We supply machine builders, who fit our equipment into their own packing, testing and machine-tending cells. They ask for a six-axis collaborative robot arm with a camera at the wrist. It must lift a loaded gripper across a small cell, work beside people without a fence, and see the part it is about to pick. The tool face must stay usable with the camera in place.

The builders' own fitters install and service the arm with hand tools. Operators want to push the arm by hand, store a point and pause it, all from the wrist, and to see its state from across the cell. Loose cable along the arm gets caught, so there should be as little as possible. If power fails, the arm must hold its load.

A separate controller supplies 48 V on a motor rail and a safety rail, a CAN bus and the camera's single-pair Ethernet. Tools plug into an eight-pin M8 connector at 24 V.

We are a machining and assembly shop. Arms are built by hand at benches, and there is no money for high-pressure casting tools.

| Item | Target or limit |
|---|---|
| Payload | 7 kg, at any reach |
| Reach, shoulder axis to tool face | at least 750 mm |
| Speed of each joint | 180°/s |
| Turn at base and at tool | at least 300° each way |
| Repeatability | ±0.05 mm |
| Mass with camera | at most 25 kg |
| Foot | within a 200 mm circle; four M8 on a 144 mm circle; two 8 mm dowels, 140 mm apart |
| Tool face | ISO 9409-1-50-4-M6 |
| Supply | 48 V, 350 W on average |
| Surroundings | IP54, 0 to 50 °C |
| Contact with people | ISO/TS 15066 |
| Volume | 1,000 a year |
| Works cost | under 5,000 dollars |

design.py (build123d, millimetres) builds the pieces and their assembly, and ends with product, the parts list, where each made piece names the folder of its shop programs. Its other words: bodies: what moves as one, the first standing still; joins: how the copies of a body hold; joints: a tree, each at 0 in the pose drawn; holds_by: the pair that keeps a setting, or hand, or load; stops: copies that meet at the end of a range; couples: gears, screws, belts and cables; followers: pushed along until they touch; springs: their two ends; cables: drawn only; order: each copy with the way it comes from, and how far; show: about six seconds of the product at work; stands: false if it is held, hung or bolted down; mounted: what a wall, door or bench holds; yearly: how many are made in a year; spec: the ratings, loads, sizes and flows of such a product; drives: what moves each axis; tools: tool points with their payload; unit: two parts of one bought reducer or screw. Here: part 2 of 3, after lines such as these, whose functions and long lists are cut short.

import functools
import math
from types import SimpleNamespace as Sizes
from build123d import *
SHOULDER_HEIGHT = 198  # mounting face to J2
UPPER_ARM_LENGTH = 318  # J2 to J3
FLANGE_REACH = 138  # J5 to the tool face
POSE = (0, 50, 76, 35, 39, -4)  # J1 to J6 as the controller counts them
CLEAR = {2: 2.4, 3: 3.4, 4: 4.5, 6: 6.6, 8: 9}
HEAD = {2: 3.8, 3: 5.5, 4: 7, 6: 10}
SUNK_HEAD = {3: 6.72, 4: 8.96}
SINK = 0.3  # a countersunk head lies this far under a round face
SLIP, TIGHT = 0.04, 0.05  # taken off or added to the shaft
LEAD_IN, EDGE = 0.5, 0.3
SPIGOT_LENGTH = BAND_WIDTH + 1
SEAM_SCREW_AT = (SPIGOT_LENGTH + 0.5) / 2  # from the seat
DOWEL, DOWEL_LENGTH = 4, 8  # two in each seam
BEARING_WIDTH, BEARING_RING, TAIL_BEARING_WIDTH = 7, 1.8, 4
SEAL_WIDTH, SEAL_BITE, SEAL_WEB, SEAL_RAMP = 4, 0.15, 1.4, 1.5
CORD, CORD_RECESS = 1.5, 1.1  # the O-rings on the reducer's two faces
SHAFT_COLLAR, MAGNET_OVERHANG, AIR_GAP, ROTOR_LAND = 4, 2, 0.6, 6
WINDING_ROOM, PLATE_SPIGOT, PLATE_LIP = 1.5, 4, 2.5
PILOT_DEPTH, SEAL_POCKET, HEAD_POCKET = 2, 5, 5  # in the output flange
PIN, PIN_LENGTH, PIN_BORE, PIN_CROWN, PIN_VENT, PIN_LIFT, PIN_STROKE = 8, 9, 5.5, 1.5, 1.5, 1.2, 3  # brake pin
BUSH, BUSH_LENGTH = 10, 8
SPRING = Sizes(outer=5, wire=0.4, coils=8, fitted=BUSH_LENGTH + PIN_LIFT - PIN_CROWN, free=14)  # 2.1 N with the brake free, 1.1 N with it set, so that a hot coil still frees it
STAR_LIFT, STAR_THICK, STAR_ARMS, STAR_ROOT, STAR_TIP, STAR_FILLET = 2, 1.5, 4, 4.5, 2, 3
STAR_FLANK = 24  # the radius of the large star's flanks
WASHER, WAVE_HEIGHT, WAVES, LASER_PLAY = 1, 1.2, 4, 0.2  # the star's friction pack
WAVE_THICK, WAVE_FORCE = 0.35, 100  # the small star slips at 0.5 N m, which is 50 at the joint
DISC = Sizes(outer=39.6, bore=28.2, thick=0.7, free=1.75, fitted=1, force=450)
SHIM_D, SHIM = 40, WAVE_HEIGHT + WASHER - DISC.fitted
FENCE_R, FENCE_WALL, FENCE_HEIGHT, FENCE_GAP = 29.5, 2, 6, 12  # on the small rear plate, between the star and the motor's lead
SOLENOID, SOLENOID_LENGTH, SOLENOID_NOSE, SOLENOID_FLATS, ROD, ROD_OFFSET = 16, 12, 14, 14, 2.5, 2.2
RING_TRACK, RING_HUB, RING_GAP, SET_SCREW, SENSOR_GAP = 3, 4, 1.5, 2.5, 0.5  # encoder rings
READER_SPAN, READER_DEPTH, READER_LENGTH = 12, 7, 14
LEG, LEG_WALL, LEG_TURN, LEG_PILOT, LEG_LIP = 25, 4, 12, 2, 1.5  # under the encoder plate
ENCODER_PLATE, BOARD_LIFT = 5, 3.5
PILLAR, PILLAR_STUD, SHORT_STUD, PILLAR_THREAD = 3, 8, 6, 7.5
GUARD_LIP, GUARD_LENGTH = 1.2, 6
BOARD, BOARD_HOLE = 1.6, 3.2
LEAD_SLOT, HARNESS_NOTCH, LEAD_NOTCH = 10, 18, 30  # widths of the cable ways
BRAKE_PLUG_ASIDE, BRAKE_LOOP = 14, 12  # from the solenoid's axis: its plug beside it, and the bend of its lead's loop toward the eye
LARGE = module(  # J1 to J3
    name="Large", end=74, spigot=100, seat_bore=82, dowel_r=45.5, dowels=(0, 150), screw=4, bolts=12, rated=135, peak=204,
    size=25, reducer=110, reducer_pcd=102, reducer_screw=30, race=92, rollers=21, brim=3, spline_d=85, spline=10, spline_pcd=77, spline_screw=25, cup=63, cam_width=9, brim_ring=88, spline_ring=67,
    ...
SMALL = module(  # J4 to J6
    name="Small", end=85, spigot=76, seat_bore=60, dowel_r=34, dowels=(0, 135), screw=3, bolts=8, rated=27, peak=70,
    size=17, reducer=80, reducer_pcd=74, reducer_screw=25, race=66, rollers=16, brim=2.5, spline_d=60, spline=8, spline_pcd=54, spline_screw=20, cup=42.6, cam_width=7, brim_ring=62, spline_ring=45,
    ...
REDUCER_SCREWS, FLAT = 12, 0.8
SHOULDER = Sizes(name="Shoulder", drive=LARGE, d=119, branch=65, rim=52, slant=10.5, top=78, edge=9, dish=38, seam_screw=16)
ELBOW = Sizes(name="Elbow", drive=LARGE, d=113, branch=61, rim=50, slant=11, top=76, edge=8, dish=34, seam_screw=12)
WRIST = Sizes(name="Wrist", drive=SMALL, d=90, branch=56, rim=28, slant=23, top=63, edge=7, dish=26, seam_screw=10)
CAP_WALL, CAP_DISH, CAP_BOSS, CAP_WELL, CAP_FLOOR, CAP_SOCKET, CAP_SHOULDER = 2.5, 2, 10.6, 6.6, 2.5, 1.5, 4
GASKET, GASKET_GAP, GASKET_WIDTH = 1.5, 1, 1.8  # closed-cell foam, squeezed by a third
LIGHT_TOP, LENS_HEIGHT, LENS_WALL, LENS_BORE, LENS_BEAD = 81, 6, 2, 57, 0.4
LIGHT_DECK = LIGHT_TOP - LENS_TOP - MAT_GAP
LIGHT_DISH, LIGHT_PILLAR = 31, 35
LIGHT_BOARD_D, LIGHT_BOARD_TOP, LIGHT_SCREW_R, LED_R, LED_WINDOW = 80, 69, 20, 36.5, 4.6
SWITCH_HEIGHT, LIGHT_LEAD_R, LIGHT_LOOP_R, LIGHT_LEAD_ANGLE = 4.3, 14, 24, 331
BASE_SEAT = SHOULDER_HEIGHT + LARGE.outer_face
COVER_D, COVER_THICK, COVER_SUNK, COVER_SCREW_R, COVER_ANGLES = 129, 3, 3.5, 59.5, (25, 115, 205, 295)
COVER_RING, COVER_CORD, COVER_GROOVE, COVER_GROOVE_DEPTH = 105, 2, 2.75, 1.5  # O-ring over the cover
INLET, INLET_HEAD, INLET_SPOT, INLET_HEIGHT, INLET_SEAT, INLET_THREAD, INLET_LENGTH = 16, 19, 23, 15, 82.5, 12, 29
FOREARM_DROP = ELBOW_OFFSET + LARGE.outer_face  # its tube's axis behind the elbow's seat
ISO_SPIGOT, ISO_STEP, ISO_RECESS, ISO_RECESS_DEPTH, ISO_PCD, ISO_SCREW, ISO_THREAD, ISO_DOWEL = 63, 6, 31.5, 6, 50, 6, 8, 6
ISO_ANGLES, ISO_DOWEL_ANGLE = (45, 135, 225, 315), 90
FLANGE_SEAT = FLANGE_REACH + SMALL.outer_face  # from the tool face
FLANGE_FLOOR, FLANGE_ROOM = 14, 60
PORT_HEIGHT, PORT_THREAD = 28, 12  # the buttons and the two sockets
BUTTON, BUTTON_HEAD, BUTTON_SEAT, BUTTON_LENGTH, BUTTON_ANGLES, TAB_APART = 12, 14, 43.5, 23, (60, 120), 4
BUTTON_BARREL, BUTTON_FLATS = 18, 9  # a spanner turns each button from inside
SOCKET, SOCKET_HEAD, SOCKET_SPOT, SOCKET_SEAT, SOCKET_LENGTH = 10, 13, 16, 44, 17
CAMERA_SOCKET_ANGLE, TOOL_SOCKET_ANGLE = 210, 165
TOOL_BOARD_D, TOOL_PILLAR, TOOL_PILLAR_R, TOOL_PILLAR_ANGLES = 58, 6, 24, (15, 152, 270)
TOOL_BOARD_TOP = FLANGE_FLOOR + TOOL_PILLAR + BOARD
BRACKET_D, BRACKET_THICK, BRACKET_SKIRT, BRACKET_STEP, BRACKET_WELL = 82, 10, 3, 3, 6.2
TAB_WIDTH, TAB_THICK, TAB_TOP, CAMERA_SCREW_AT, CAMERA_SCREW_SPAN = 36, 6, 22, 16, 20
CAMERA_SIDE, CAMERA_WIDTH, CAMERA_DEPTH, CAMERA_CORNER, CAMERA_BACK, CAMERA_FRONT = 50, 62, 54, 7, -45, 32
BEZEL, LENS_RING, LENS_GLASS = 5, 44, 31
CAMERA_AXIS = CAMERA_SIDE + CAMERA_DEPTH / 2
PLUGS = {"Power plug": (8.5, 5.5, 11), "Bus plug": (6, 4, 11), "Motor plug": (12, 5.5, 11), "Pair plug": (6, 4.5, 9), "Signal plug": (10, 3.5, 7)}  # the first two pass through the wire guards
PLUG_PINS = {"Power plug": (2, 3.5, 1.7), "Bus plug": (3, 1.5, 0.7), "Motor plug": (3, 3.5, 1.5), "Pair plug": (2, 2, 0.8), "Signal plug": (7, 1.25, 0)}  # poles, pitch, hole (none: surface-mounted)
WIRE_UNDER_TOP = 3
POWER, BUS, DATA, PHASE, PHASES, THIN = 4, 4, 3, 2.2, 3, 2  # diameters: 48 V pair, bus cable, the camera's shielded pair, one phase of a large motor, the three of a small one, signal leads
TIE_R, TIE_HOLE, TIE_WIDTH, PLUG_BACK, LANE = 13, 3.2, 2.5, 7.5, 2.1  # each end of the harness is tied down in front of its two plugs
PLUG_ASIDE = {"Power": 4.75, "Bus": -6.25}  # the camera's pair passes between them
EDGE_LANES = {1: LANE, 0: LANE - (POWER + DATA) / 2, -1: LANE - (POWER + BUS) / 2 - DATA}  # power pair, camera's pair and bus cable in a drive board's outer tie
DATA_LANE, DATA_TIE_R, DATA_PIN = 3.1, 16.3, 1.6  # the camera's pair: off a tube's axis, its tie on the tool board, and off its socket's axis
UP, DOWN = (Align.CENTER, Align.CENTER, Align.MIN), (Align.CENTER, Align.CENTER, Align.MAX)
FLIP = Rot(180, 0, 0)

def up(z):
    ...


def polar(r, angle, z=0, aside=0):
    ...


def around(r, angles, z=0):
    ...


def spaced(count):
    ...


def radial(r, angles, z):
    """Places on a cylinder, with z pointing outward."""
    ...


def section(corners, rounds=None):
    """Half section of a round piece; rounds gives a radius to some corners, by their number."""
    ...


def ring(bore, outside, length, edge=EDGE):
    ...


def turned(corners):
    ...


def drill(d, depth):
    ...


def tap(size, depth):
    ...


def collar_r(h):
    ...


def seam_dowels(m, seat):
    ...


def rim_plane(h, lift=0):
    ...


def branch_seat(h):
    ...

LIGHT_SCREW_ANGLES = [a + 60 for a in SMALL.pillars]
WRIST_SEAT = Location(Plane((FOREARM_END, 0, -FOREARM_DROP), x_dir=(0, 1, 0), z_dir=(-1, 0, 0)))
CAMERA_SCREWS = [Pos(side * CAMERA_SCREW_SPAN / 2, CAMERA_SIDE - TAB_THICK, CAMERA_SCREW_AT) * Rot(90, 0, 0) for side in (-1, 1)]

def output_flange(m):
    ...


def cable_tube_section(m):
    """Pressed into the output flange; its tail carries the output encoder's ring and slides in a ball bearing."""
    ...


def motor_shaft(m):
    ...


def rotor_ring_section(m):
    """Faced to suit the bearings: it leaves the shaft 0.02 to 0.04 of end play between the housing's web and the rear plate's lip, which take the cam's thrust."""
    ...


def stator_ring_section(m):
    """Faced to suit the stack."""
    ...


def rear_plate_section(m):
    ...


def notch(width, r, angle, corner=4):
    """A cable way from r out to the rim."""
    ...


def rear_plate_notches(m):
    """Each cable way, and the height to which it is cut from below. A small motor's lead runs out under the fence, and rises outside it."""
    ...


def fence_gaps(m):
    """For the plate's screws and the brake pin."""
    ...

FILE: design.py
def rear_plate(m):
    with BuildPart() as plate:
        revolve(section(rear_plate_section(m)), Axis.Z)
        for way, top in rear_plate_notches(m):
            extrude(up(top) * notch(*way), -top - PLATE_SPIGOT, mode=Mode.SUBTRACT)
        if m is SMALL:
            with Locations(*fence_gaps(m)):
                Box(4 * FENCE_WALL, FENCE_GAP, FENCE_HEIGHT, align=UP, mode=Mode.SUBTRACT)
        with Locations(*around(m.plate_screw_r, m.plate_screws, m.plate)):
            drill(CLEAR[3], m.plate)
        with Locations(*around(m.pillar_r, m.leg_screws, m.plate)):
            drill(3, m.plate)
        with Locations(polar(m.pin_r, m.brake, m.plate)):
            drill(BUSH, BUSH_LENGTH)
    return plate.part


def make_large_brake_star():
    """Runs between two friction washers, its bore ground H6 for a g5 seat, so that the shaft backs its ring when the pin stops it dead.
    Each flank is one long arc into the ring, which spreads that blow: under 900 MPa at 3030 rpm, and 1150 with 0.04 of play, in strip of 1400. The fit leaves 0.03 at most."""
    ring, tip = LARGE.star_ring / 2, Vector(LARGE.pin_r, STAR_TIP / 2)
    reach = ring + STAR_FLANK  # to the centre of a flank
    root = math.degrees(math.atan2(tip.Y, tip.X) + math.acos((tip.length ** 2 + reach ** 2 - STAR_FLANK ** 2) / (2 * tip.length * reach)))
    with BuildSketch() as arm:
        with BuildLine():
            flank = RadiusArc(tip, polar(ring, root).position, STAR_FLANK)
            Polyline(flank @ 1, (0, 0), (tip.X, 0), tip)
        make_face()
        mirror(about=Plane.XZ)
        fillet(arm.vertices().group_by(Axis.X)[-1], 0.4)
    with BuildPart() as star:
        with BuildSketch():
            Circle(ring)
            with PolarLocations(0, STAR_ARMS, start_angle=180 / STAR_ARMS):
                add(arm.sketch)
            Circle(LARGE.nose / 2, mode=Mode.SUBTRACT)
        extrude(amount=STAR_THICK)
    return star.part


def make_small_brake_star():
    """Rides loose on the shaft between two friction washers. Only its own 5 g are stopped dead by the pin, and its slender arms take that blow as springs."""
    m = SMALL
    with BuildPart() as star:
        with BuildSketch() as outline:
            Circle(m.star_ring / 2)
            root, slope = m.star_ring / 2 - 2, (STAR_ROOT - STAR_TIP) / (2 * m.pin_r - m.star_ring)
            with PolarLocations(0, STAR_ARMS, start_angle=180 / STAR_ARMS):
                Polygon((root, -STAR_ROOT / 2 - 2 * slope), (m.pin_r, -STAR_TIP / 2), (m.pin_r, STAR_TIP / 2), (root, STAR_ROOT / 2 + 2 * slope), align=None)
            fillet([v for v in outline.vertices() if Vector(v).length < m.pin_r and abs(v.Y) > 0.01], STAR_FILLET)
            fillet([v for v in outline.vertices() if Vector(v).length > m.pin_r], 0.4)
            Circle((m.nose + LASER_PLAY) / 2, mode=Mode.SUBTRACT)
        extrude(amount=STAR_THICK)
    return star.part


def friction_washer(m):
    with BuildPart() as washer:
        with BuildSketch():
            Circle(m.star_ring / 2)
            with BuildSketch(mode=Mode.SUBTRACT):
                Circle((m.nose + LASER_PLAY) / 2)
                Rectangle(m.nose - 2 * FLAT + LASER_PLAY, 2 * m.nose, mode=Mode.INTERSECT)
        extrude(amount=WASHER)
    return washer.part


def brake_pin_section(stock=0):
    """A thimble over its spring, vented through its crown. With stock, as it is turned for grinding."""
    r, edge, ceiling = (PIN - SLIP) / 2 + stock, EDGE + stock, PIN_LENGTH - PIN_CROWN
    return [(PIN_BORE / 2, 0), (r, 0, edge), (r, PIN_LENGTH, edge), (PIN_VENT / 2, PIN_LENGTH), (PIN_VENT / 2, ceiling), (PIN_BORE / 2, ceiling)]


def make_brake_pin():
    return turned(brake_pin_section())


def make_brake_spring():
    with BuildPart() as spring:
        Cylinder(SPRING.outer / 2, SPRING.fitted, align=UP)
        Hole(SPRING.outer / 2 - SPRING.wire)
    return spring.part


def reader_screws(m, angle):
    return [polar(m.reader_r, angle, aside=side * READER_SPAN / 2) for side in (-1, 1)]


def notched_disc(d, notches, corner=2):
    with BuildSketch() as disc:
        Circle(d / 2)
        for way in notches:
            add(notch(*way), mode=Mode.SUBTRACT)
        fillet([v for v in disc.vertices() if abs(Vector(v).length - d / 2) < 0.01 and abs(v.Y) > 0.01], corner)
    return disc.sketch


def cable_notches(m):
    return [(HARNESS_NOTCH, m.notch_r, m.harness), (LEAD_NOTCH, m.notch_r - 1, m.leads)]


def encoder_plate_section(m):
    """A cup that pilots on the rear plate's rim; z = 0 is its seat."""
    wall, pilot, seat, top = m.pillar_r - LEG_WALL, m.plate_d / 2, m.tail_bearing / 2 - 0.005, LEG + ENCODER_PLATE
    return [(seat - 1, LEG), (wall, LEG), (wall, 0), (pilot, 0), (pilot, -LEG_PILOT, EDGE), (pilot + LEG_LIP, -LEG_PILOT, EDGE), (pilot + LEG_LIP, top + BOARD_LIFT, EDGE), (wall, top + BOARD_LIFT),
            (wall, top), (seat, top, EDGE), (seat, top - TAIL_BEARING_WIDTH), (seat - 1, top - TAIL_BEARING_WIDTH)]


def between_legs(m):
    with BuildSketch() as windows:
        Circle(m.plate_d)
        with Locations(*around(m.pillar_r, m.legs)):
            Rectangle(4 * LEG_WALL, m.leg_width, mode=Mode.SUBTRACT)
    return windows.sketch


def encoder_plate(m):
    """On three legs of its own; it carries the tube's bearing, the read heads, the solenoid and the board, and leads the board's heat to the housing."""
    top = LEG + ENCODER_PLATE
    with BuildPart() as plate:
        revolve(section(encoder_plate_section(m)), Axis.Z)
        extrude(up(LEG) * between_legs(m), -LEG - LEG_PILOT, mode=Mode.SUBTRACT)
        extrude(up(top) * between_legs(m), BOARD_LIFT, mode=Mode.SUBTRACT)
        for way in cable_notches(m):
            extrude(up(LEG) * notch(*way), ENCODER_PLATE, mode=Mode.SUBTRACT)
        with Locations(*around(m.pillar_r, m.pillars, top + BOARD_LIFT)):
            tap(PILLAR, PILLAR_THREAD)
        with Locations(*around(m.pillar_r, m.leg_screws, top + BOARD_LIFT)):
            drill(HEAD[3] + 0.5, BOARD_LIFT)
            drill(CLEAR[3], top + BOARD_LIFT)
        with Locations(polar(m.solenoid_r, m.brake, top)):
            drill(SOLENOID_NOSE, ENCODER_PLATE)
        with Locations(*[up(top) * place for angle in m.readers for place in reader_screws(m, angle)]):
            drill(2, ENCODER_PLATE)
    return plate.part


def wire_guard(m):
    inner, seat = m.tube_bore / 2 - GUARD_LIP, m.tube_bore / 2 + 0.25
    with BuildPart() as guard:
        revolve(section([(inner, -GUARD_LENGTH), (seat, -GUARD_LENGTH, 0.5), (seat, 0), (seat + 1.75, 0), (seat + 1.75, 1.5), (inner, 1.5)], {5: 1}), Axis.Z)
    return guard.part


def harness_ties(m):
    """Where the harness is tied to a drive board, with x the way it leaves: over the edge to the branch, and through the eye down the tube."""
    return {"edge": polar(m.notch_r - 3.5, m.harness), "eye": polar(TIE_R, m.eye) * Rot(0, 0, 180)}


def harness_plugs(ties):
    return {f"{end} {name.lower()}": (f"{name} plug", tie * Pos(-PLUG_BACK, aside, 0)) for end, tie in ties.items() for name, aside in PLUG_ASIDE.items()}


def drive_plugs(m):
    """Each header of a drive board: its kind and its place, with x the way its wires leave."""
    row = m.notch_r - 5.5
    plugs = {
        "motor": ("Motor plug", polar(row, m.leads)), "first reader": ("Signal plug", polar(row + 1, m.leads, aside=-12)), "second reader": ("Signal plug", polar(row + 1, m.leads, aside=12)),
        "brake": ("Pair plug", polar(m.solenoid_r - 1, m.brake, aside=-BRAKE_PLUG_ASIDE) * Rot(0, 0, 180))}
    return harness_plugs(harness_ties(m)) | plugs | ({"light": ("Signal plug", polar(34, LIGHT_LEAD_ANGLE) * Rot(0, 0, 180))} if m is SMALL else {})


def drill_for(plugs, ties):
    for kind, place in plugs.values():
        poles, pitch, hole = PLUG_PINS[kind]
        if hole:
            with Locations(place), GridLocations(0, pitch, 1, poles):
                Hole(hole / 2)
    with Locations(*ties.values()):
        Hole(TIE_HOLE / 2)


def drive_board(m):
    with BuildPart() as board:
        extrude(notched_disc(m.board_d, [*cable_notches(m), (SOLENOID + 2, m.solenoid_r - SOLENOID / 2 - 1, m.brake, 8.5)]), BOARD)
        Hole(m.tube_bore / 2)
        with Locations(*around(m.pillar_r, m.pillars)):
            Hole(BOARD_HOLE / 2)
        drill_for(drive_plugs(m), harness_ties(m))
    return board.part


TOOL_TIES = {"eye": polar(TIE_R, 322) * Rot(0, 0, 180), "data": polar(DATA_TIE_R, CAMERA_SOCKET_ANGLE)}
TOOL_PLUGS = harness_plugs({"eye": TOOL_TIES["eye"]}) | {
    "socket": ("Signal plug", polar(17, TOOL_SOCKET_ANGLE)), "camera": ("Signal plug", polar(10, CAMERA_SOCKET_ANGLE, aside=8.5)),
    "free": ("Pair plug", polar(13, BUTTON_ANGLES[0])), "point": ("Pair plug", polar(13, BUTTON_ANGLES[1]))}


def make_tool_board():
    with BuildPart() as board:
        Cylinder(TOOL_BOARD_D / 2, BOARD, align=UP)
        with Locations(*around(TOOL_PILLAR_R, TOOL_PILLAR_ANGLES)):
            Hole(BOARD_HOLE / 2)
        drill_for(TOOL_PLUGS, TOOL_TIES)
    return board.part


LIGHT_PLUG = ("Signal plug", polar(LIGHT_LEAD_R, LIGHT_LEAD_ANGLE))  # under the board


def make_light_board():
    with BuildPart() as board:
        extrude(notched_disc(LIGHT_BOARD_D, [(CAP_BOSS + 2, SMALL.pillar_r - CAP_BOSS / 2 - 1, a, 6) for a in SMALL.pillars], 1), BOARD)
        with Locations(*around(LIGHT_SCREW_R, LIGHT_SCREW_ANGLES)):
            Hole(1.2)
    return board.part


def make_large_output_flange():
    return output_flange(LARGE)


def make_small_output_flange():
    return output_flange(SMALL)


def make_large_cable_tube():
    return turned(cable_tube_section(LARGE))


def make_small_cable_tube():
    return turned(cable_tube_section(SMALL))


def make_large_motor_shaft():
    return motor_shaft(LARGE)


def make_small_motor_shaft():
    return motor_shaft(SMALL)


def make_large_rotor_ring():
    return turned(rotor_ring_section(LARGE))


def make_small_rotor_ring():
    return turned(rotor_ring_section(SMALL))


def make_large_stator_ring():
    return turned(stator_ring_section(LARGE))


def make_small_stator_ring():
    return turned(stator_ring_section(SMALL))


def make_large_rear_plate():
    return rear_plate(LARGE)


def make_small_rear_plate():
    return rear_plate(SMALL)


def make_large_friction_washer():
    return friction_washer(LARGE)


def make_small_friction_washer():
    return friction_washer(SMALL)


def make_large_encoder_plate():
    return encoder_plate(LARGE)


def make_small_encoder_plate():
    return encoder_plate(SMALL)


def make_large_wire_guard():
    return wire_guard(LARGE)


def make_small_wire_guard():
    return wire_guard(SMALL)


def make_large_drive_board():
    return drive_board(LARGE)


def make_small_drive_board():
    return drive_board(SMALL)


# ================================================================ bought parts
def socket(size, top, depth):
    with BuildSketch(Plane.XY.offset(top)) as hexagon:
        RegularPolygon(size / 2, 6, major_radius=False)
    extrude(hexagon.sketch, -depth, mode=Mode.SUBTRACT)


def shank(size, length):
    return [(0, -length), (size / 2, -length, 0.12 * size)]


def cap_screw(size, length):
    with BuildPart() as screw:
        revolve(section([*shank(size, length), (size / 2, 0), (HEAD[size] / 2, 0), (HEAD[size] / 2, size, 0.09 * size), (0, size)]), Axis.Z)
        socket({2: 1.5, 3: 2.5, 4: 3, 6: 5}[size], size, 0.55 * size)
    return screw.part


def sunk_screw(size, length):
    head = SUNK_HEAD[size] / 2
    with BuildPart() as screw:
        revolve(section([*shank(size, length), (size / 2, size / 2 - head), (head, 0), (0, 0)]), Axis.Z)
        socket({3: 2, 4: 2.5}[size], 0, 0.44 * size)
    return screw.part


def make_cap_screw():
    """Its shoulder stops on the pillar, so that it doesn't crush the cap."""
    with BuildPart() as screw:
        revolve(section([*shank(3, 8), (1.5, -CAP_FLOOR), (CAP_SHOULDER / 2, -CAP_FLOOR), (CAP_SHOULDER / 2, 0), (3, 0), (3, 3, EDGE), (0, 3)]), Axis.Z)
        socket(2.5, 3, 1.7)
    return screw.part


def make_set_screw():
    with BuildPart() as screw:
        revolve(section([*shank(SET_SCREW, RING_HUB), (SET_SCREW / 2, 0), (0, 0)]), Axis.Z)
        socket(1.3, 0, 1.2)
    return screw.part


def make_light_board_screw():
    with BuildPart() as screw:
        revolve(section([(0, -6.5), (0.2, -6.5), (1.1, -4.7), (1.1, 0), (2.1, 0), (2.1, 1.8, 0.7), (0, 1.8)]), Axis.Z)
    return screw.part


def dowel(d, length):
    return turned([(0, 0), (d / 2, 0, 0.1 * d), (d / 2, length, 0.1 * d), (0, length)])


def pillar_depth(length):
    return min(7.5, length - 1.5)


def pillar(length, stud=PILLAR_STUD):
    with BuildPart() as standoff:
        with BuildSketch():
            RegularPolygon(2.75, 6, major_radius=False, rotation=30)
        extrude(amount=length)
        revolve(section([*shank(PILLAR, stud), (PILLAR / 2, 0), (0, 0)]), Axis.Z)
        with Locations((0, 0, length)):
            drill(PILLAR, pillar_depth(length))
    return standoff.part


def outer_ring(m):
    """The crossed roller bearing's outer ring."""
    with BuildPart() as race:
        revolve(section([(m.race / 2 + 0.3, 0), (m.reducer / 2 - 0.01, 0), (m.reducer / 2 - 0.01, m.rollers - 1, LEAD_IN), (m.race / 2 + 0.3, m.rollers - 1)]), Axis.Z)
        with PolarLocations(m.reducer_pcd / 2, REDUCER_SCREWS):
            Hole(CLEAR[m.screw] / 2)
    return race.part


def inner_thread(m):
    return m.spline_screw - (SPIGOT_LENGTH - HEAD_POCKET) - m.spline + 1.5


def inner_ring(m):
    with BuildPart() as race:
        revolve(section(ring(m.cup + 3, m.race, m.rollers - 1, LEAD_IN)), Axis.Z)
        with Locations(*[p * FLIP for p in around(m.spline_pcd / 2, spaced(m.bolts))]):
            drill(m.screw, inner_thread(m))
    return race.part


def circular_spline(m):
    with BuildPart() as spline:
        revolve(section(ring(m.cup + 0.4, m.spline_d - 0.02, m.spline, LEAD_IN)), Axis.Z)
        with PolarLocations(m.spline_pcd / 2, m.bolts):
            Hole(CLEAR[m.screw] / 2)
    return spline.part


def flexspline(m):
    """Hat shaped: a brim that is screwed down, a diaphragm and a thin toothed sleeve."""
    cup, rim, length = m.cup / 2, m.race / 2 - 3, m.seat + m.end - 2
    corners = [(m.reducer / 2 - 0.01, 0, LEAD_IN), (rim, 0), (rim, -1), (cup - 0.7, -1), (cup - 0.7, -length), (cup, -length), (cup, -1.6), (rim, -1.6), (rim, -m.brim), (m.reducer / 2 - 0.01, -m.brim)]
    with BuildPart() as hat:
        revolve(section(corners), Axis.Z)
        with PolarLocations(m.reducer_pcd / 2, REDUCER_SCREWS):
            Hole(CLEAR[m.screw] / 2)
    return hat.part


def wave_generator(m):
    with BuildPart() as cam:
        with BuildSketch():
            Ellipse(m.cup / 2 - 0.8, m.cup / 2 - 1.4)
            with BuildSketch(mode=Mode.SUBTRACT):
                Circle(m.nose / 2)
                with Locations((m.nose / 2 - FLAT + 0.02, 0)):
                    Rectangle(2, m.nose, align=(Align.MIN, Align.CENTER), mode=Mode.SUBTRACT)
        extrude(amount=m.cam_width)
        with Locations((0, 0, 0), (0, 0, m.cam_width)):  # the ball track of its thin bearing
            Torus(0.42 * m.cup, 0.025 * m.cup, mode=Mode.SUBTRACT)
    return cam.part


def stator(m):
    with BuildPart() as stack:
        Cylinder(m.motor / 2, m.stack, align=UP)
        Hole(m.gap_d / 2)
        with PolarLocations(m.gap_d / 2, 18):  # slot mouths between the teeth
            Box(2.4, 1.2, m.stack, align=UP, mode=Mode.SUBTRACT)
    return stack.part


def windings(m):
    outer, inner, edge = m.motor / 2 - m.rim, m.gap_d / 2 + 1.3, 0.3 * m.winding
    with BuildPart() as coils:
        for z, way in ((0, -1), (m.stack, 1)):
            revolve(section([(inner, z), (outer, z), (outer, z + way * m.winding, edge), (inner, z + way * m.winding, edge)]), Axis.Z)
        with Locations((0, 0, -m.winding), (0, 0, m.stack + m.winding)):
            with PolarLocations((outer + inner) / 2, 18, start_angle=10):  # between the coils
                Box(outer - inner + 2, 1, 1.5 * m.winding, mode=Mode.SUBTRACT)
    return coils.part


def rotor(m):
    outer, length = m.gap_d / 2 - AIR_GAP, m.stack + 2 * MAGNET_OVERHANG
    with BuildPart() as magnets:
        Cylinder(outer, length, align=UP)
        Hole(m.rotor_bore / 2)
        with PolarLocations(outer, 20):  # between the magnets
            Box(4, 0.5, length, align=UP, mode=Mode.SUBTRACT)
    return magnets.part


def bearing_inner(bore, outside, width):
    depth = (outside - bore) / 2
    with BuildPart() as race:
        revolve(section([(bore / 2, 0, EDGE), (bore / 2 + 0.32 * depth, 0), (bore / 2 + 0.32 * depth, width), (bore / 2, width, EDGE)]), Axis.Z)
        with Locations(up(width / 2)):
            Torus((bore + outside) / 4, 0.27 * depth + 0.03, mode=Mode.SUBTRACT)
    return race.part


def bearing_outer(bore, outside, width):
    depth = (outside - bore) / 2
    with BuildPart() as race:
        revolve(section([(bore / 2 + 0.36 * depth, 0), (outside / 2, 0, EDGE), (outside / 2, width, EDGE), (bore / 2 + 0.36 * depth, width)]), Axis.Z)
        with Locations(up(width / 2)):
            Torus((bore + outside) / 4, 0.27 * depth)
    return race.part


def lip_seal(shaft, outside):
    r, out, w = shaft / 2, outside / 2, SEAL_WIDTH
    return turned([(r + 0.9, 0), (out, 0, 0.4), (out, w, 0.2), (out - 1, w), (out - 1, 1.2), (r + 1.6, 1.2), (r + 0.8, w - 0.6), (r - SEAL_BITE, w - 1.2)])


def o_ring(bore, cord):
    with BuildPart() as seal:
        Torus((bore + cord) / 2, cord / 2)
    return seal.part


def wave_washer(m):
    lift = (WAVE_HEIGHT - WAVE_THICK) / 2
    rims = [Edge.make_spline([polar(r, a, lift + lift * math.cos(math.radians(WAVES * a))).position for a in spaced(48)], periodic=True) for r in (m.nose / 2 + 0.4, m.star_ring / 2 - 0.2)]
    with BuildPart() as washer:
        extrude(Face.make_surface_from_curves(*rims), WAVE_THICK, dir=(0, 0, 1))
    return washer.part


def make_disc_spring():
    """Drawn as fitted: its rim stands on the shim, and its bore's edge under the circlip."""
    return turned([(DISC.outer / 2, 0), (DISC.outer / 2, DISC.thick), (DISC.bore / 2, DISC.fitted), (DISC.bore / 2, DISC.fitted - DISC.thick)])


def make_brake_shim():
    return turned([(LARGE.nose / 2 + SLIP, 0), (SHIM_D / 2, 0), (SHIM_D / 2, SHIM), (LARGE.nose / 2 + SLIP, SHIM)])


def circlip(m):
    inner = m.clip_groove / 2
    with BuildPart() as clip:
        with BuildSketch():
            with Locations((0, 0.6)):
                Circle(inner + 2.3)
            with Locations(*[polar(inner + 2, -90, aside=side * 3.8) for side in (-1, 1)]):
                Circle(2.1)
                Circle(1, mode=Mode.SUBTRACT)
            Circle(inner, mode=Mode.SUBTRACT)
            Rectangle(3.6, 2 * inner, align=(Align.CENTER, Align.MAX), mode=Mode.SUBTRACT)
        extrude(amount=m.clip)
    return clip.part


def make_brake_bush():
    return turned(ring(PIN, BUSH, BUSH_LENGTH, 0.2))


def make_brake_solenoid():
    bore = ROD / 2 + 0.1
    with BuildPart() as coil:
        revolve(section([(bore, -ENCODER_PLATE), (SOLENOID_NOSE / 2, -ENCODER_PLATE, LEAD_IN), (SOLENOID_NOSE / 2, 0), (SOLENOID / 2, 0), (SOLENOID / 2, SOLENOID_LENGTH, LEAD_IN), (bore, SOLENOID_LENGTH)]), Axis.Z)
        with Locations(*around(SOLENOID_FLATS / 2, spaced(2), SOLENOID_LENGTH)):  # for a spanner
            Box(2, SOLENOID, 5, align=(Align.MIN, Align.CENTER, Align.MAX), mode=Mode.SUBTRACT)
    return coil.part


def make_solenoid_plunger():
    """It only pushes on the pin's crown. Drawn pulled in, with the brake free; a finger on its knob does the same."""
    tip, clip, rod = PIN_LIFT - LEG - ENCODER_PLATE, -ENCODER_PLATE - PIN_STROKE, ROD / 2
    return turned([(0, tip), (rod, tip, EDGE), (rod, clip - 0.6), (2.5, clip - 0.6), (2.5, clip), (rod, clip), (rod, SOLENOID_LENGTH), (3, SOLENOID_LENGTH), (3, SOLENOID_LENGTH + 1.5, LEAD_IN), (0, SOLENOID_LENGTH + 1.5)])


def ring_screw(r):
    return radial(r, [0], RING_HUB / 2)[0]


def encoder_ring(m, bore):
    """A hub with a set screw, and a magnetised rim that is read from the side, so that its height needn't be exact."""
    hub, top = bore / 2 + RING_HUB, RING_HUB + RING_TRACK
    with BuildPart() as scale:
        revolve(section([(bore / 2, 0, 0.2), (hub, 0), (hub, RING_HUB), (m.encoder / 2, RING_HUB), (m.encoder / 2, top), (bore / 2, top, 0.2)]), Axis.Z)
        with Locations(ring_screw(hub)):
            drill(SET_SCREW, RING_HUB + 0.5)
    return scale.part


def encoder_reader(m):
    """One sensor for each ring; the gap is set on a mandrel before the screws are tightened."""
    face = m.encoder / 2 + SENSOR_GAP
    with BuildPart() as reader:
        with BuildSketch():
            with Locations((face + READER_DEPTH / 2, 0)):
                RectangleRounded(READER_DEPTH, READER_SPAN + 6, 2)
        extrude(amount=BOARD)
        with Locations(*reader_screws(m, 0)):
            Hole(CLEAR[2] / 2)
        with Locations((face + READER_DEPTH / 2, 0, 0)):
            Box(READER_DEPTH, READER_SPAN - 5, READER_LENGTH, align=UP)
    return reader.part


def gap_pad(m):
    """Between the power transistors and the encoder plate, drawn as squeezed."""
    with BuildPart() as pad:
        Box(*m.pad[1:], BOARD_LIFT, align=UP)
    return pad.part


TIE_HEIGHT = PLUGS["Power plug"][2] - WIRE_UNDER_TOP


TIES = {"eye": "Cable tie", "edge": "Wide cable tie", "data": "Narrow cable tie"}


def cable_tie(d, first, last):
    """Its barbed foot snaps into the board; drawn closed round cables of d, from the first one's lane to the last one's."""
    stem, loop = TIE_HOLE / 2 - 0.05, d + 0.2
    with BuildPart() as tie:
        revolve(section([(0, -BOARD - 2.2), (0.8, -BOARD - 2.2), (stem + 0.45, -BOARD), (stem, -BOARD), (stem, 0), (2.5, 0), (2.5, 1), (0, 1)]), Axis.Z)
        Box(TIE_WIDTH + 1, 4, TIE_HEIGHT - loop / 2 - 0.5, align=UP)
        with BuildSketch(Plane.YZ):
            with Locations(((first + last) / 2, TIE_HEIGHT)):
                SlotOverall(first - last + loop + 2, loop + 2)
                SlotOverall(first - last + loop, loop, mode=Mode.SUBTRACT)
        extrude(amount=TIE_WIDTH / 2, both=True)
    return tie.part


def plug(kind):
    length, depth, height = PLUGS[kind]
    with BuildPart() as pair:
        Box(depth, length, height - 4.5, align=UP)  # header
        Box(depth - 0.8, length - 0.8, height, align=UP)  # plug
        with Locations((-depth / 2 + 0.4, 0, 0)):  # latch and key
            Box(0.8, length / 3, height - 1, align=UP)
    return pair.part

def make_push_button():
    with BuildPart() as body:
        revolve(section([(0, -BUTTON_BARREL), (5, -BUTTON_BARREL), (5, -PORT_THREAD), (BUTTON / 2, -PORT_THREAD), (BUTTON / 2, 0), (BUTTON_HEAD / 2, 0), (BUTTON_HEAD / 2, 1.5, 0.8), (4.9, 1.5), (4.9, 0.5), (4.5, 0.5),
                         (4.5, 1.8, 0.25), (0, 1.8)]), Axis.Z)
        with Locations(*around(BUTTON_FLATS / 2, (90, 270), -BUTTON_BARREL)):
            Box(1, BUTTON, BUTTON_BARREL - PORT_THREAD, align=(Align.MIN, Align.CENTER, Align.MIN), mode=Mode.SUBTRACT)
        with Locations((0, -TAB_APART / 2, -BUTTON_BARREL), (0, TAB_APART / 2, -BUTTON_BARREL)):  # tabs
            Box(2.2, 0.5, BUTTON_LENGTH - BUTTON_BARREL, align=DOWN)
    return body.part


def panel_socket(thread, threaded, head, length, mouth, pins):
    """Shell and insert; its hexagon stands on a spot face, and the plug screws into the ring-shaped mouth."""
    with BuildPart() as body:
        with BuildSketch():
            RegularPolygon(head / 2, 6, major_radius=False)
        extrude(amount=4)
        revolve(section([(0, -length), (thread / 2 - 1.5, -length), (thread / 2 - 1.5, -threaded), (thread / 2, -threaded), (thread / 2, 0), (0, 0)]), Axis.Z)
        revolve(section([(mouth / 2, 4), (mouth / 2, -4), (0.34 * mouth, -4), (0.34 * mouth, 3.5), (0, 3.5), (0, 4)]), Axis.Z, mode=Mode.SUBTRACT)
        with Locations(*around(0.22 * mouth, spaced(pins), 3.5)):
            drill(0.09 * mouth, 6)
    return body.part


def make_base_socket():
    return panel_socket(INLET, INLET_THREAD, INLET_HEAD, INLET_LENGTH, 13, 8)


def flange_socket(pins):
    return panel_socket(SOCKET, PORT_THREAD, SOCKET_HEAD, SOCKET_LENGTH, 8, pins)


def camera_outline(corner):
    with BuildSketch() as outline:
        with Locations((0, CAMERA_AXIS)):
            Rectangle(CAMERA_WIDTH, CAMERA_DEPTH)
        chamfer(outline.vertices(), corner)
        fillet(outline.vertices(), 5)
    return outline.sketch


CAMERA_THREAD = 7.5


def make_camera_body():
    with BuildPart() as body:
        extrude(Pos(0, 0, CAMERA_BACK) * camera_outline(CAMERA_CORNER), CAMERA_FRONT - CAMERA_BACK)
        fillet(body.edges().group_by(Axis.Z)[0], 2)
        with Locations(*[place * Pos(0, 0, -TAB_THICK) for place in CAMERA_SCREWS]):
            drill(4, CAMERA_THREAD)
        with Locations((CAMERA_WIDTH / 2 - 12, CAMERA_AXIS + CAMERA_DEPTH / 2 - 9, CAMERA_BACK)):  # the cap of its set-up socket
            Cylinder(5, 7, align=DOWN)
    return body.part


def make_camera_bezel():
    with BuildPart() as bezel:
        extrude(Pos(0, 0, CAMERA_FRONT) * camera_outline(CAMERA_CORNER), BEZEL)
        chamfer(bezel.edges().group_by(Axis.Z)[-1], 1.5)
        with Locations((0, CAMERA_AXIS, CAMERA_FRONT)):
            Hole(LENS_RING / 2)
    return bezel.part


def make_camera_lens_ring():
    return turned([(LENS_GLASS / 2, 0), (LENS_RING / 2, 0), (LENS_RING / 2, BEZEL + 2, 0.8), (LENS_GLASS / 2, BEZEL + 2, 0.8)])


def make_camera_glass():
    return turned([(0, 0), (LENS_GLASS / 2, 0), (LENS_GLASS / 2, BEZEL + 1), (0, BEZEL + 1)])


# ================================================================ the chain of axes
def behind(m):
    return Pos(0, 0, m.outer_face)


def housing_on(output, m, h):
    """The next housing, screwed to an output flange by its branch."""
    return output * behind(m) * branch_seat(h).inverse()


OUT_1 = Pos(0, 0, SHOULDER_HEIGHT)
CASE_1 = OUT_1 * Rot(0, 0, POSE[0] - 90)
OUT_2 = CASE_1 * branch_seat(SHOULDER) * behind(LARGE).inverse()
CASE_2 = OUT_2 * Rot(0, 0, POSE[1])
CASE_3 = CASE_2 * Pos(UPPER_ARM_LENGTH, 0, 0) * Rot(0, 0, 180)
OUT_3 = CASE_3 * Rot(0, 0, POSE[2] + 180)
FOREARM = OUT_3 * behind(LARGE)
CASE_4 = FOREARM * WRIST_SEAT * branch_seat(WRIST).inverse()
OUT_4 = CASE_4 * Rot(0, 0, POSE[3] - 180)
CASE_5 = housing_on(OUT_4, SMALL, WRIST)
OUT_5 = CASE_5 * Rot(0, 0, POSE[4] - 90)
CASE_6 = housing_on(OUT_5, SMALL, WRIST)
OUT_6 = CASE_6 * Rot(0, 0, POSE[5])
FLANGE = OUT_6 * Pos(0, 0, -FLANGE_REACH)
TOOL = FLANGE * FLIP

LINKS = ("base", "shoulder", "upper arm", "forearm", "wrist 1", "wrist 2", "flange")
AXES = [  # J1 and J2 stand on their output flanges and turn their housings
    Sizes(n=n, h=h, m=h.drive, case=case, out=out, case_link=LINKS[n if n < 3 else n - 1], out_link=LINKS[n - 1 if n < 3 else n], rotor=f"rotor {n}", star=f"star {n}", brake=f"brake {n}", release=f"release {n}")
    for n, h, case, out in ((1, SHOULDER, CASE_1, OUT_1), (2, SHOULDER, CASE_2, OUT_2), (3, ELBOW, CASE_3, OUT_3), (4, WRIST, CASE_4, OUT_4), (5, WRIST, CASE_5, OUT_5), (6, WRIST, CASE_6, OUT_6))]
J1, J2, J3, J4, J5, J6 = AXES


# ================================================================ where every copy sits, what holds it, and when it goes in
PLACES, BODIES, JOINS, ORDER = {}, {link: [] for link in LINKS}, [], []


def point(place):
    return [round(v, 3) + 0 for v in place.position]


def way(place, x=0, y=0, z=1):
    return [round(v, 6) + 0 for v in ((place * Pos(x, y, z)).position - place.position).normalized()]


def put(piece, body, frame, *places):
    """Notes where copies of a piece sit in a frame, and what they move with; returns their names."""
    known = PLACES.setdefault(piece, [])
    names = [f"{piece}-{len(known) + k + 1}" for k in range(len(places))]
    known += [frame * place for place in places]
    BODIES.setdefault(body, []).extend(names)
    return names


def join(first, second, how):
    JOINS.extend([a, b, how] for a in first for b in second)


def step(names, frame, side=1, travel=150):
    """The copies come in along the frame's z."""
    return {"put": names, "from": way(frame, z=side), "travel": travel}


def group(name, first, *steps):
    return {"group": name, "steps": [{"put": first}, *steps]}


def one_by_one(piece, body, frame, places, travel=30):
    return [step(put(piece, body, frame, place), frame * place, 1, travel) for place in places]


def shaft_bearing(j, z):
    return put(f"{j.m.name} bearing inner ring", j.rotor, j.case, up(z)), put(f"{j.m.name} bearing outer ring", j.case_link, j.case, up(z))


def fit_motor(j):
    m, size, case, link = j.m, j.m.name, j.case, j.case_link
    seal = put(f"{size} shaft seal", link, case, up(m.seat + CORD_RECESS + SEAL_WIDTH) * FLIP)
    front_inner, front_outer = shaft_bearing(j, m.floor - BEARING_WIDTH)
    j.stator, coils = (put(f"{size} {piece}", link, case, up(m.stator)) for piece in ("stator", "windings"))
    clamp = put(f"{size} stator ring", link, case, up(m.stator + m.stack))
    j.shaft = put(f"{size} motor shaft", j.rotor, case, Location())
    j.magnets = put(f"{size} rotor", j.rotor, case, up(m.rotor))
    spacer = put(f"{size} rotor ring", j.rotor, case, up(m.rotor_top))
    rear_inner, rear_outer = shaft_bearing(j, m.rear_bearing)
    j.plate = put(f"{size} rear plate", link, case, up(m.sleeve_top))
    screws = put(f"Screw M3x{m.plate_screw}", link, case, *around(m.plate_screw_r, m.plate_screws, m.deck))
    join(seal, j.housing, "press")
    join(j.stator, j.housing, "glue")
    join(j.magnets, j.shaft, "glue")
    join(spacer + front_inner + rear_inner, j.shaft, "press")
    return [step(front_inner + front_outer, case), step(j.stator + coils, case), step(clamp, case),
            group(j.rotor, j.shaft, step(j.magnets, case), step(spacer, case), step(rear_inner + rear_outer, case)), step([f"@{j.rotor}"], case, 1, 200),
            step(j.plate, case), step(screws, case), step(seal, case, -1)]


def fit_reducer(j):
    m, size, case, link = j.m, j.m.name, j.case, j.case_link
    cord = put(f"{size} brim seal", link, case, up(m.seat + CORD_RECESS / 2))
    j.flexspline = put(f"{size} flexspline", link, case, up(m.seat))
    outer = put(f"{size} roller bearing outer ring", link, case, up(m.spline + 1 - m.end))
    inner = put(f"{size} roller bearing inner ring", j.out_link, j.out, up(m.spline - m.end))
    j.spline = put(f"{size} circular spline", j.out_link, j.out, up(-m.end))
    j.cam = put(f"{size} wave generator", j.rotor, case, up(m.cam))
    screws = put(f"Screw M{m.screw}x{m.reducer_screw}", link, case, *[p * FLIP for p in around(m.reducer_pcd / 2, spaced(REDUCER_SCREWS), m.spline + 1 - m.end)])
    clip = put(f"{size} circlip", j.rotor, case, up(m.cam - m.clip))
    join(j.cam, j.shaft, "press")
    join(clip, j.shaft, "snap")
    return [step(names, case, -1) for names in (cord, j.flexspline + outer + inner + j.spline + j.cam, screws, clip)]


def fit_brake(j):
    m, size, case, link = j.m, j.m.name, j.case, j.case_link
    j.washers = [put(f"{size} friction washer", j.rotor, case, up(z)) for z in (m.star - WASHER, m.star + STAR_THICK)]
    j.arms = put(f"{size} brake star", j.star, case, polar(0, m.brake, m.star))
    pack = (("Brake shim", 0), ("Disc spring", SHIM)) if m is LARGE else (("Small wave washer", 0), ("Small friction washer", WAVE_HEIGHT))
    preload = [put(piece, j.rotor, case, up(m.wave + z)) for piece, z in pack]
    clip = put(f"{size} circlip", j.rotor, case, up(m.tail_clip))
    j.pin_at = case * polar(m.pin_r, m.brake, m.deck)
    bush = put("Brake bush", link, j.pin_at, up(-BUSH_LENGTH))
    j.spring = put("Brake spring", link, j.pin_at, up(-BUSH_LENGTH))
    j.pin = put("Brake pin", j.brake, j.pin_at, up(PIN_LIFT - PIN_LENGTH))
    join(clip, j.shaft, "snap")
    join(bush, j.plate, "press")
    return [step(names, case) for names in (bush, j.spring, j.pin, j.washers[0], j.arms, j.washers[1], *preload, clip)]


def fit_ring(j, name, body, place, seat_r):
    """The motor ring's set screw is reached through the branch, the output ring's over the low side of the rim."""
    return [step(put(f"{j.m.name} {name} encoder ring", body, j.case, place), j.case), *one_by_one("Set screw", body, j.case * place, [ring_screw(seat_r + RING_HUB)], 10)]


def fit_output(j):
    m, size, out, link = j.m, j.m.name, j.out, j.out_link
    j.flange = put(f"{size} output flange", link, out, behind(m))
    j.tube = put(f"{size} cable tube", link, out, behind(m))
    seal = put(f"{size} nose seal", link, out, up(-m.end - SEAL_POCKET))
    cord = put(f"{size} spline seal", link, out, up(-m.end - CORD_RECESS / 2))
    guard = put(f"{size} wire guard", link, out, behind(m) * FLIP)
    screws = put(f"Screw M{m.screw}x{m.spline_screw}", link, out, *[p * FLIP for p in around(m.spline_pcd / 2, spaced(m.bolts), m.outer_face + HEAD_POCKET)])
    join(j.tube + seal, j.flange, "press")
    join(guard, j.tube, "press")
    return [group(f"output {j.n}", j.flange, step(seal, out), step(cord, out), step(j.tube, out, 1, 30), step(guard, out, -1)), step([f"@output {j.n}"], out, -1, 180), step(screws, out, -1),
            *fit_ring(j, "motor", j.rotor, up(m.motor_ring), m.nose / 2 - FLAT),
            *fit_ring(j, "output", link, up(m.output_ring + RING_HUB + RING_TRACK) * Rot(0, 180, 0), m.tail / 2)]


def reader_places(m):
    """Two read heads hang under the plate, opposite each other: their mean is free of the rings' run-out."""
    return [polar(0, angle, m.encoder_plate) * FLIP for angle in m.readers]


def fit_encoder_plate(j):
    m, size, case, link = j.m, j.m.name, j.case, j.case_link
    plate = put(f"{size} encoder plate", link, case, up(m.deck))
    inner, outer = (put(f"{size} tail bearing {name} ring", body, case, up(m.tube_top - TAIL_BEARING_WIDTH)) for name, body in (("inner", j.out_link), ("outer", link)))
    j.solenoid, j.plunger = (put(piece, body, case, polar(m.solenoid_r, m.brake, m.tube_top) * Rot(0, 0, 90)) for piece, body in (("Brake solenoid", link), ("Solenoid plunger", j.release)))
    steps = [step(inner + outer, case), step(j.solenoid + j.plunger, case)]
    for place in reader_places(m):
        steps.append(step(put(f"{size} encoder reader", link, case, place), case * place))
        steps.append(step(put("Screw M2x5", link, case * place * up(BOARD), *reader_screws(m, 0)), case * place))
    screws = put("Screw M3x35", link, case, *around(m.pillar_r, m.leg_screws, m.tube_top))
    guard = put(f"{size} wire guard", j.out_link, j.out, up(m.tube_top))
    pad = put(f"{size} gap pad", link, case, polar(m.pad[0], m.leads, m.tube_top))
    join(outer, plate, "press")
    join(guard, j.tube, "press")
    join(pad, plate, "glue")  # self-adhesive
    return [group(f"encoder plate {j.n}", plate, *steps), *[step(names, case) for names in ([f"@encoder plate {j.n}"], screws, guard, pad)]]


def fit_board(name, piece, link, frame, plugs, ties):
    board = put(piece, link, frame, Location())
    headers = [put(kind, link, frame, up(BOARD) * place)[0] for kind, place in plugs.values()]
    straps = [put(TIES[end], link, frame * up(BOARD), place)[0] for end, place in ties.items()]
    join(headers, board, "solder")
    join(straps, board, "snap")
    return [group(name, board, step(headers, frame), step(straps, frame, 1, 20)), step([f"@{name}"], frame)]


def build_joint(j):
    m = j.m
    j.housing = put(f"{j.h.name} housing", j.case_link, j.case, Location())
    steps = [*fit_motor(j), *fit_reducer(j), *fit_brake(j), *fit_output(j), *fit_encoder_plate(j),
             *fit_board(f"drive {j.n}", f"{m.name} drive board", j.case_link, j.case * up(m.board), drive_plugs(m), harness_ties(m))]
    upper = put(f"Pillar {LIGHT_PILLAR if j is J6 else m.upper_pillar}", j.case_link, j.case, *around(m.pillar_r, m.pillars, m.board_top))
    ORDER.append(group(f"joint {j.n}", j.housing, *steps, step(upper, j.case)))
    return [f"@joint {j.n}"]


def close_seam(h, seat, link, collar, arriving, side):
    """The spigot alone centres the seam, and the first dowel clocks it in its slot; the second has play, and bears only if a crash shifts the seam.
    Radial screws draw the collar shut and carry the torque, by that grip and in their countersinks: 620 N on an M4, 470 on an M3 at the reducers' limits. The band covers them."""
    m = h.drive
    pins = put("Seam dowel", link, seat, *seam_dowels(m, up(-DOWEL_LENGTH / 2)))
    screws = one_by_one(f"Seam screw M{m.screw}x{h.seam_screw}", link, seat, radial(collar_r(h) - SINK, m.seam_angles, SEAM_SCREW_AT))
    cover = put(f"{h.name} band", link, seat, up(1))
    join(cover, collar, "press")  # a closed rubber ring, stretched over the housing and held by its own tension
    ORDER.extend([step(pins, seat, side, 30), step(arriving, seat, side, 40), *screws, {"put": cover, "in_place": "opened"}])


def close_cap(j):
    h, m, case, link = j.h, j.m, j.case, j.case_link
    seal = put(f"{h.name} gasket", link, case, Location(rim_plane(h, (GASKET_GAP - GASKET) / 2)))
    join(seal, j.housing, "glue")  # self-adhesive
    ORDER.append(step(seal, case, 1, 80))
    if j is J6:
        lid, pillar = put("Light cap", link, case, Location()), LIGHT_PILLAR
        board = put("Light board", link, case, up(LIGHT_BOARD_TOP - BOARD))
        screws = put("Light board screw", link, case, *[p * FLIP for p in around(LIGHT_SCREW_R, LIGHT_SCREW_ANGLES, LIGHT_BOARD_TOP - BOARD)])
        header = put(LIGHT_PLUG[0], link, case, up(LIGHT_BOARD_TOP - BOARD) * LIGHT_PLUG[1] * FLIP)
        join(header, board, "solder")
        ORDER.extend([group("light board", board, step(header, case, -1, 20)), group("light cap", lid, step(["@light board"], case, -1, 80), step(screws, case, -1, 80)), step(["@light cap"], case, 1, 80)])
    else:
        lid, pillar = put(f"{h.name} cap", link, case, Location()), m.upper_pillar
        ORDER.append(step(lid, case, 1, 60))
    ORDER.append(step(put("Cap screw", link, case, *around(m.pillar_r, m.pillars, m.board_top + pillar + CAP_FLOOR)), case, 1, 40))
    return lid


def fit_tool_flange():
    flange = put("Tool flange", "flange", FLANGE, Location())
    steps = [step(put(f"Pillar {TOOL_PILLAR}", "flange", FLANGE, *around(TOOL_PILLAR_R, TOOL_PILLAR_ANGLES, FLANGE_FLOOR)), FLANGE),
             *fit_board("tool board", "Tool board", "flange", FLANGE * up(TOOL_BOARD_TOP - BOARD), TOOL_PLUGS, TOOL_TIES),
             step(put("Screw M3x5", "flange", FLANGE, *around(TOOL_PILLAR_R, TOOL_PILLAR_ANGLES, TOOL_BOARD_TOP)), FLANGE),
             *one_by_one("Tool socket", "flange", FLANGE, radial(SOCKET_SEAT, [TOOL_SOCKET_ANGLE], PORT_HEIGHT)),
             *one_by_one("Camera socket", "flange", FLANGE, radial(SOCKET_SEAT, [CAMERA_SOCKET_ANGLE], PORT_HEIGHT)),
             *one_by_one("Push button", "flange", FLANGE, radial(BUTTON_SEAT, BUTTON_ANGLES, PORT_HEIGHT))]
    ORDER.append(group("tool flange", flange, *steps))
    close_seam(WRIST, OUT_6 * behind(SMALL), "flange", flange, ["@tool flange"], -1)


def fit_camera():
    bracket = put("Camera bracket", "flange", TOOL, Location())
    camera = [put(piece, "flange", TOOL, place)[0] for piece, place in (
        ("Camera body", Location()), ("Camera bezel", Location()), ("Camera lens ring", Pos(0, CAMERA_AXIS, CAMERA_FRONT)), ("Camera glass", Pos(0, CAMERA_AXIS, CAMERA_FRONT)))]
    screws = put("Screw M4x12", "flange", TOOL, *CAMERA_SCREWS)
    pin = put("Flange dowel", "flange", FLANGE, polar(ISO_PCD / 2, ISO_DOWEL_ANGLE, -ISO_DOWEL))
    bolts = put("Screw M6x10", "flange", TOOL, *around(ISO_PCD / 2, ISO_ANGLES, BRACKET_THICK - BRACKET_WELL))
    join(camera[1:], camera[:1], "glue")
    join(pin, ["Tool flange-1"], "press")  # m6 in H7: tapped in, and drawn out when the tool is changed
    ORDER.extend([group("camera", bracket, step(camera, TOOL * CAMERA_SCREWS[0], -1, 30), step(screws, TOOL * CAMERA_SCREWS[0], 1, 20)),
                  step(pin, TOOL, 1, 20), step(["@camera"], TOOL, 1, 90), step(bolts, TOOL, 1, 30)])


def build_arm():
    base = put("Base", "base", Location(), Location())
    ORDER.extend([{"put": base}, *one_by_one("Base socket", "base", Location(), radial(INLET_SEAT, [0], INLET_HEIGHT))])
    close_seam(SHOULDER, up(BASE_SEAT), "base", base, build_joint(J1), 1)
    close_seam(SHOULDER, CASE_1 * branch_seat(SHOULDER), "shoulder", J1.housing, build_joint(J2), 1)
    close_seam(SHOULDER, CASE_2 * branch_seat(SHOULDER), "upper arm", J2.housing, put("Upper arm", "upper arm", CASE_2, branch_seat(SHOULDER)), 1)
    elbow = build_joint(J3)
    close_seam(ELBOW, CASE_3 * branch_seat(ELBOW), "upper arm", J3.housing, elbow, -1)
    forearm = put("Forearm", "forearm", FOREARM, Location())
    close_seam(ELBOW, FOREARM, "forearm", forearm, forearm, -1)
    for j in (J4, J5, J6):
        wrist = build_joint(j)
        close_seam(WRIST, j.case * branch_seat(WRIST), j.case_link, j.housing, wrist, -1)
    fit_tool_flange()
    light_cap = [close_cap(j) for j in AXES][-1]
    ORDER.append(step(put("Pause button", J6.case_link, CASE_6, up(LIGHT_DECK - CAP_DISH)), CASE_6, 1, 30))
    lens = put("Light ring", J6.case_link, CASE_6, up(LIGHT_TOP - LENS_HEIGHT))
    join(lens, light_cap, "snap")
    underside = polar(0, 2 * COVER_ANGLES[0], COVER_SUNK) * FLIP
    ORDER.extend([step(lens, CASE_6, 1, 30), step(put("Cover seal", "base", up(COVER_SUNK + COVER_GROOVE_DEPTH / 2), Location()), underside, 1, 20),
                  step(put("Base cover", "base", underside, Location()), underside, 1, 20),
                  step(put("Cover screw M3x8", "base", underside, *around(COVER_SCREW_R, COVER_ANGLES, COVER_THICK - 0.05)), underside, 1, 20)])
    fit_camera()


build_arm()


# ================================================================ wiring
def via(link, frame, x, y, z, heading):
    return [link, point(frame * Pos(x, y, z)), way(frame, *heading)]


def reverse(route):
    return [[link, at, [-v + 0 for v in heading]] for link, at, heading in route[::-1]]


def cable(d, colour, *route):
    return {"d": d, "finish": f"{colour} plastic", "through": list(route)}


def leaving(link, frame, plug, aside=0):
    """Where the wires leave a plug that stands on the board at frame."""
    kind, place = plug
    return via(link, frame * place, PLUGS[kind][1] / 2, aside, PLUGS[kind][2] - WIRE_UNDER_TOP, (1, 0, 0))


def from_board(j, name, aside=0):
    return leaving(j.case_link, j.case * up(j.m.board_top), drive_plugs(j.m)[name], aside)


def through_tie(link, tie, side, lane=None):
    """From a plug through the tie in front of it; the power pair is on side 1, the bus cable on side -1."""
    start = PLUGS["Power plug" if side > 0 else "Bus plug"][1] / 2 - PLUG_BACK
    return [via(link, tie, x, lane or side * LANE, TIE_HEIGHT, (1, 0, 0)) for x in (start, 0)]


def through_tube(j, side):
    """From the board's inner tie through its eye and down the hollow output tube."""
    m = j.m
    tie = j.case * up(m.board_top) * harness_ties(m)["eye"]
    return [*through_tie(j.case_link, tie, side), *[via(j.case_link, tie, TIE_R, side * LANE, z - m.board_top, (0, 0, -1)) for z in (m.tube_top, m.tube_top - 12)],
            via(j.out_link, j.out, side * LANE, 0, m.outer_face + 2 * GUARD_LENGTH + 4, (0, 0, -1))]


def to_branch(j, side):
    """From the board's outer tie down beside the motor and out through the branch's seat; the camera's pair is on side 0."""
    m, link, lane = j.m, j.case_link, EDGE_LANES[side]
    riser = [via(link, j.case * Rot(0, 0, m.harness), m.riser_r, lane, z, (0, 0, -1)) for z in [m.board - 4] + [m.deck - 4] * (m is LARGE)]
    seat = via(link, j.case, j.h.branch - 3, side * LANE, 0 if side else -DATA_LANE, (1, 0, 0))
    return [*through_tie(link, j.case * up(m.board_top) * harness_ties(m)["edge"], side, lane), *riser, seat]


def harness(d, colour, side):
    socket = via("base", Location(), INLET_SEAT - INLET_LENGTH, side * LANE, INLET_HEIGHT, (-1, 0, 0))
    bend = [via("forearm", FOREARM, 0, side * LANE, -10, (0, 0, -1)), via("forearm", FOREARM, 80, side * LANE, -FOREARM_DROP, (1, 0, 0))]
    tie = FLANGE * up(TOOL_BOARD_TOP) * TOOL_TIES["eye"]
    tool = [*through_tie("flange", tie, side), via("flange", tie, TIE_R, side * LANE, TIE_HEIGHT + TIE_R, (0, 0, 1))]
    rise = via("base", Location(), side * LANE, 0, BASE_SEAT - 30, (0, 0, 1))
    routes = [[socket, rise, *reverse(through_tube(J1, side))], to_branch(J1, side) + reverse(through_tube(J2, side)), to_branch(J2, side) + reverse(to_branch(J3, side)),
              through_tube(J3, side) + bend + reverse(to_branch(J4, side)), through_tube(J4, side) + reverse(to_branch(J5, side)), through_tube(J5, side) + reverse(to_branch(J6, side)),
              through_tube(J6, side)[:-1] + reverse(tool)]
    return [cable(d, colour, *route) for route in routes]


def data_in_tube(j):
    """Up the output tube beside the other two cables."""
    m = j.m
    eye = j.case * harness_ties(m)["eye"]
    return [via(j.out_link, j.out, 0, -DATA_LANE, m.outer_face + 2 * GUARD_LENGTH + 4, (0, 0, 1)),
            *[via(j.case_link, eye, TIE_R + DATA_LANE, 0, z, (0, 0, 1)) for z in (m.tube_top - 12, m.tube_top + 2)]]


def data_through(j):
    """From the output tube over the board, between the outer plugs and through their tie, to the branch."""
    over = via(j.case_link, j.case * Rot(0, 0, j.m.harness), TIE_R + DATA_LANE, EDGE_LANES[0], j.m.board_top + TIE_HEIGHT, (1, 0, 0))
    return [*data_in_tube(j), over, *to_branch(j, 0)]


def data_lead():
    """The camera's Ethernet: one unbroken shielded pair from the base's socket to the camera's, which no board carries."""
    base = [via("base", Location(), INLET_SEAT - INLET_LENGTH, 0, INLET_HEIGHT + DATA_LANE, (-1, 0, 0)), via("base", Location(), 0, -DATA_LANE, BASE_SEAT - 30, (0, 0, 1))]
    bend = [via("forearm", FOREARM, DATA_LANE, 0, -10, (0, 0, -1)), via("forearm", FOREARM, 80, 0, DATA_LANE - FOREARM_DROP, (1, 0, 0))]
    tool = [via("flange", FLANGE * TOOL_TIES["eye"], TIE_R + DATA_LANE, 0, FLANGE_SEAT, (0, 0, -1)), via("flange", FLANGE * TOOL_TIES["data"], 0, 0, TOOL_BOARD_TOP + TIE_HEIGHT, (1, 0, 0)),
            via("flange", FLANGE * Rot(0, 0, CAMERA_SOCKET_ANGLE), SOCKET_SEAT - SOCKET_LENGTH, 0, PORT_HEIGHT + DATA_PIN, (1, 0, 0))]
    return cable(DATA, "violet", *base, *data_through(J1), *data_through(J2), *reverse(data_through(J3)), *bend,
                 *reverse(data_through(J4)), *reverse(data_through(J5)), *reverse(data_through(J6))[:-1], *tool)


def joint_leads(j):
    m, link, leads = j.m, j.case_link, []
    side, coils = j.case * Rot(0, 0, m.leads), m.stator + m.stack + m.winding
    outside = FENCE_R + 4
    past_star = [(m.coil_r + 1, m.deck + 3, -0.35)] if m is LARGE else [(outside, m.deck + 3, 0), ((outside + m.coil_r) / 2, m.sleeve_top + 3.5, -2.9)]  # radius, height and slope
    for aside in (-2.5, 0, 2.5) if m is LARGE else (0,):
        leads.append(cable(PHASE if m is LARGE else PHASES, "blue", from_board(j, "motor", aside), via(link, side, m.notch_r + 7, aside, m.board, (0, 0, -1)),
                           *[via(link, side, r, aside, z, (slope, 0, -1)) for r, z, slope in past_star], via(link, side, m.coil_r, aside, coils, (0, 0, -1))))
    low, high = m.encoder_plate - READER_LENGTH + 4, m.board_top + PLUGS["Signal plug"][2] - WIRE_UNDER_TOP
    for name, sign in (("first reader", -1), ("second reader", 1)):
        drop = [via(link, side, m.notch_r + 4, sign * 11, z, (0, 0, -1)) for z in (high - 7, m.encoder_plate - 1)]
        head = via(link, side, (READER_SPAN - 5) / 2, sign * (m.encoder / 2 + SENSOR_GAP + READER_DEPTH / 2), low, (-1, 0, 0))
        leads.append(cable(THIN, "grey", from_board(j, name, -sign), *drop, head))
    return leads + [brake_lead(j)]


def brake_lead(j):
    """Its loop reaches the plug wherever the solenoid's thread stops."""
    coil, r = j.case * polar(j.m.solenoid_r, j.m.brake, j.m.board_top + PLUGS["Pair plug"][2] - WIRE_UNDER_TOP), BRAKE_PLUG_ASIDE / 2
    loop = ((-BRAKE_LOOP, -2 * r, (-1, 0, 0)), (-BRAKE_LOOP - r, -r, (0, 1, 0)), (-BRAKE_LOOP, 0, (1, 0, 0)), (-SOLENOID / 2, 0, (1, 0, 0)))
    return cable(THIN, "yellow", from_board(j, "brake"), *[via(j.case_link, coil, x, y, 0, heading) for x, y, heading in loop])


def flange_leads():
    board = FLANGE * up(TOOL_BOARD_TOP)
    leads = [cable(THIN, "grey", leaving("flange", board, TOOL_PLUGS[name], aside), via("flange", FLANGE * Rot(0, 0, angle), SOCKET_SEAT - SOCKET_LENGTH, 0, PORT_HEIGHT - drop, (1, 0, 0)))
             for name, angle, aside, drop in (("socket", TOOL_SOCKET_ANGLE, 0, 0), ("camera", CAMERA_SOCKET_ANGLE, -3, DATA_PIN))]
    for name, angle in zip(("free", "point"), BUTTON_ANGLES):
        for side, colour in ((-1, "black"), (1, "white")):
            leads.append(cable(1, colour, leaving("flange", board, TOOL_PLUGS[name], side), via("flange", FLANGE * Rot(0, 0, angle), BUTTON_SEAT - BUTTON_LENGTH, side * TAB_APART / 2, PORT_HEIGHT, (1, 0, 0))))
    return leads
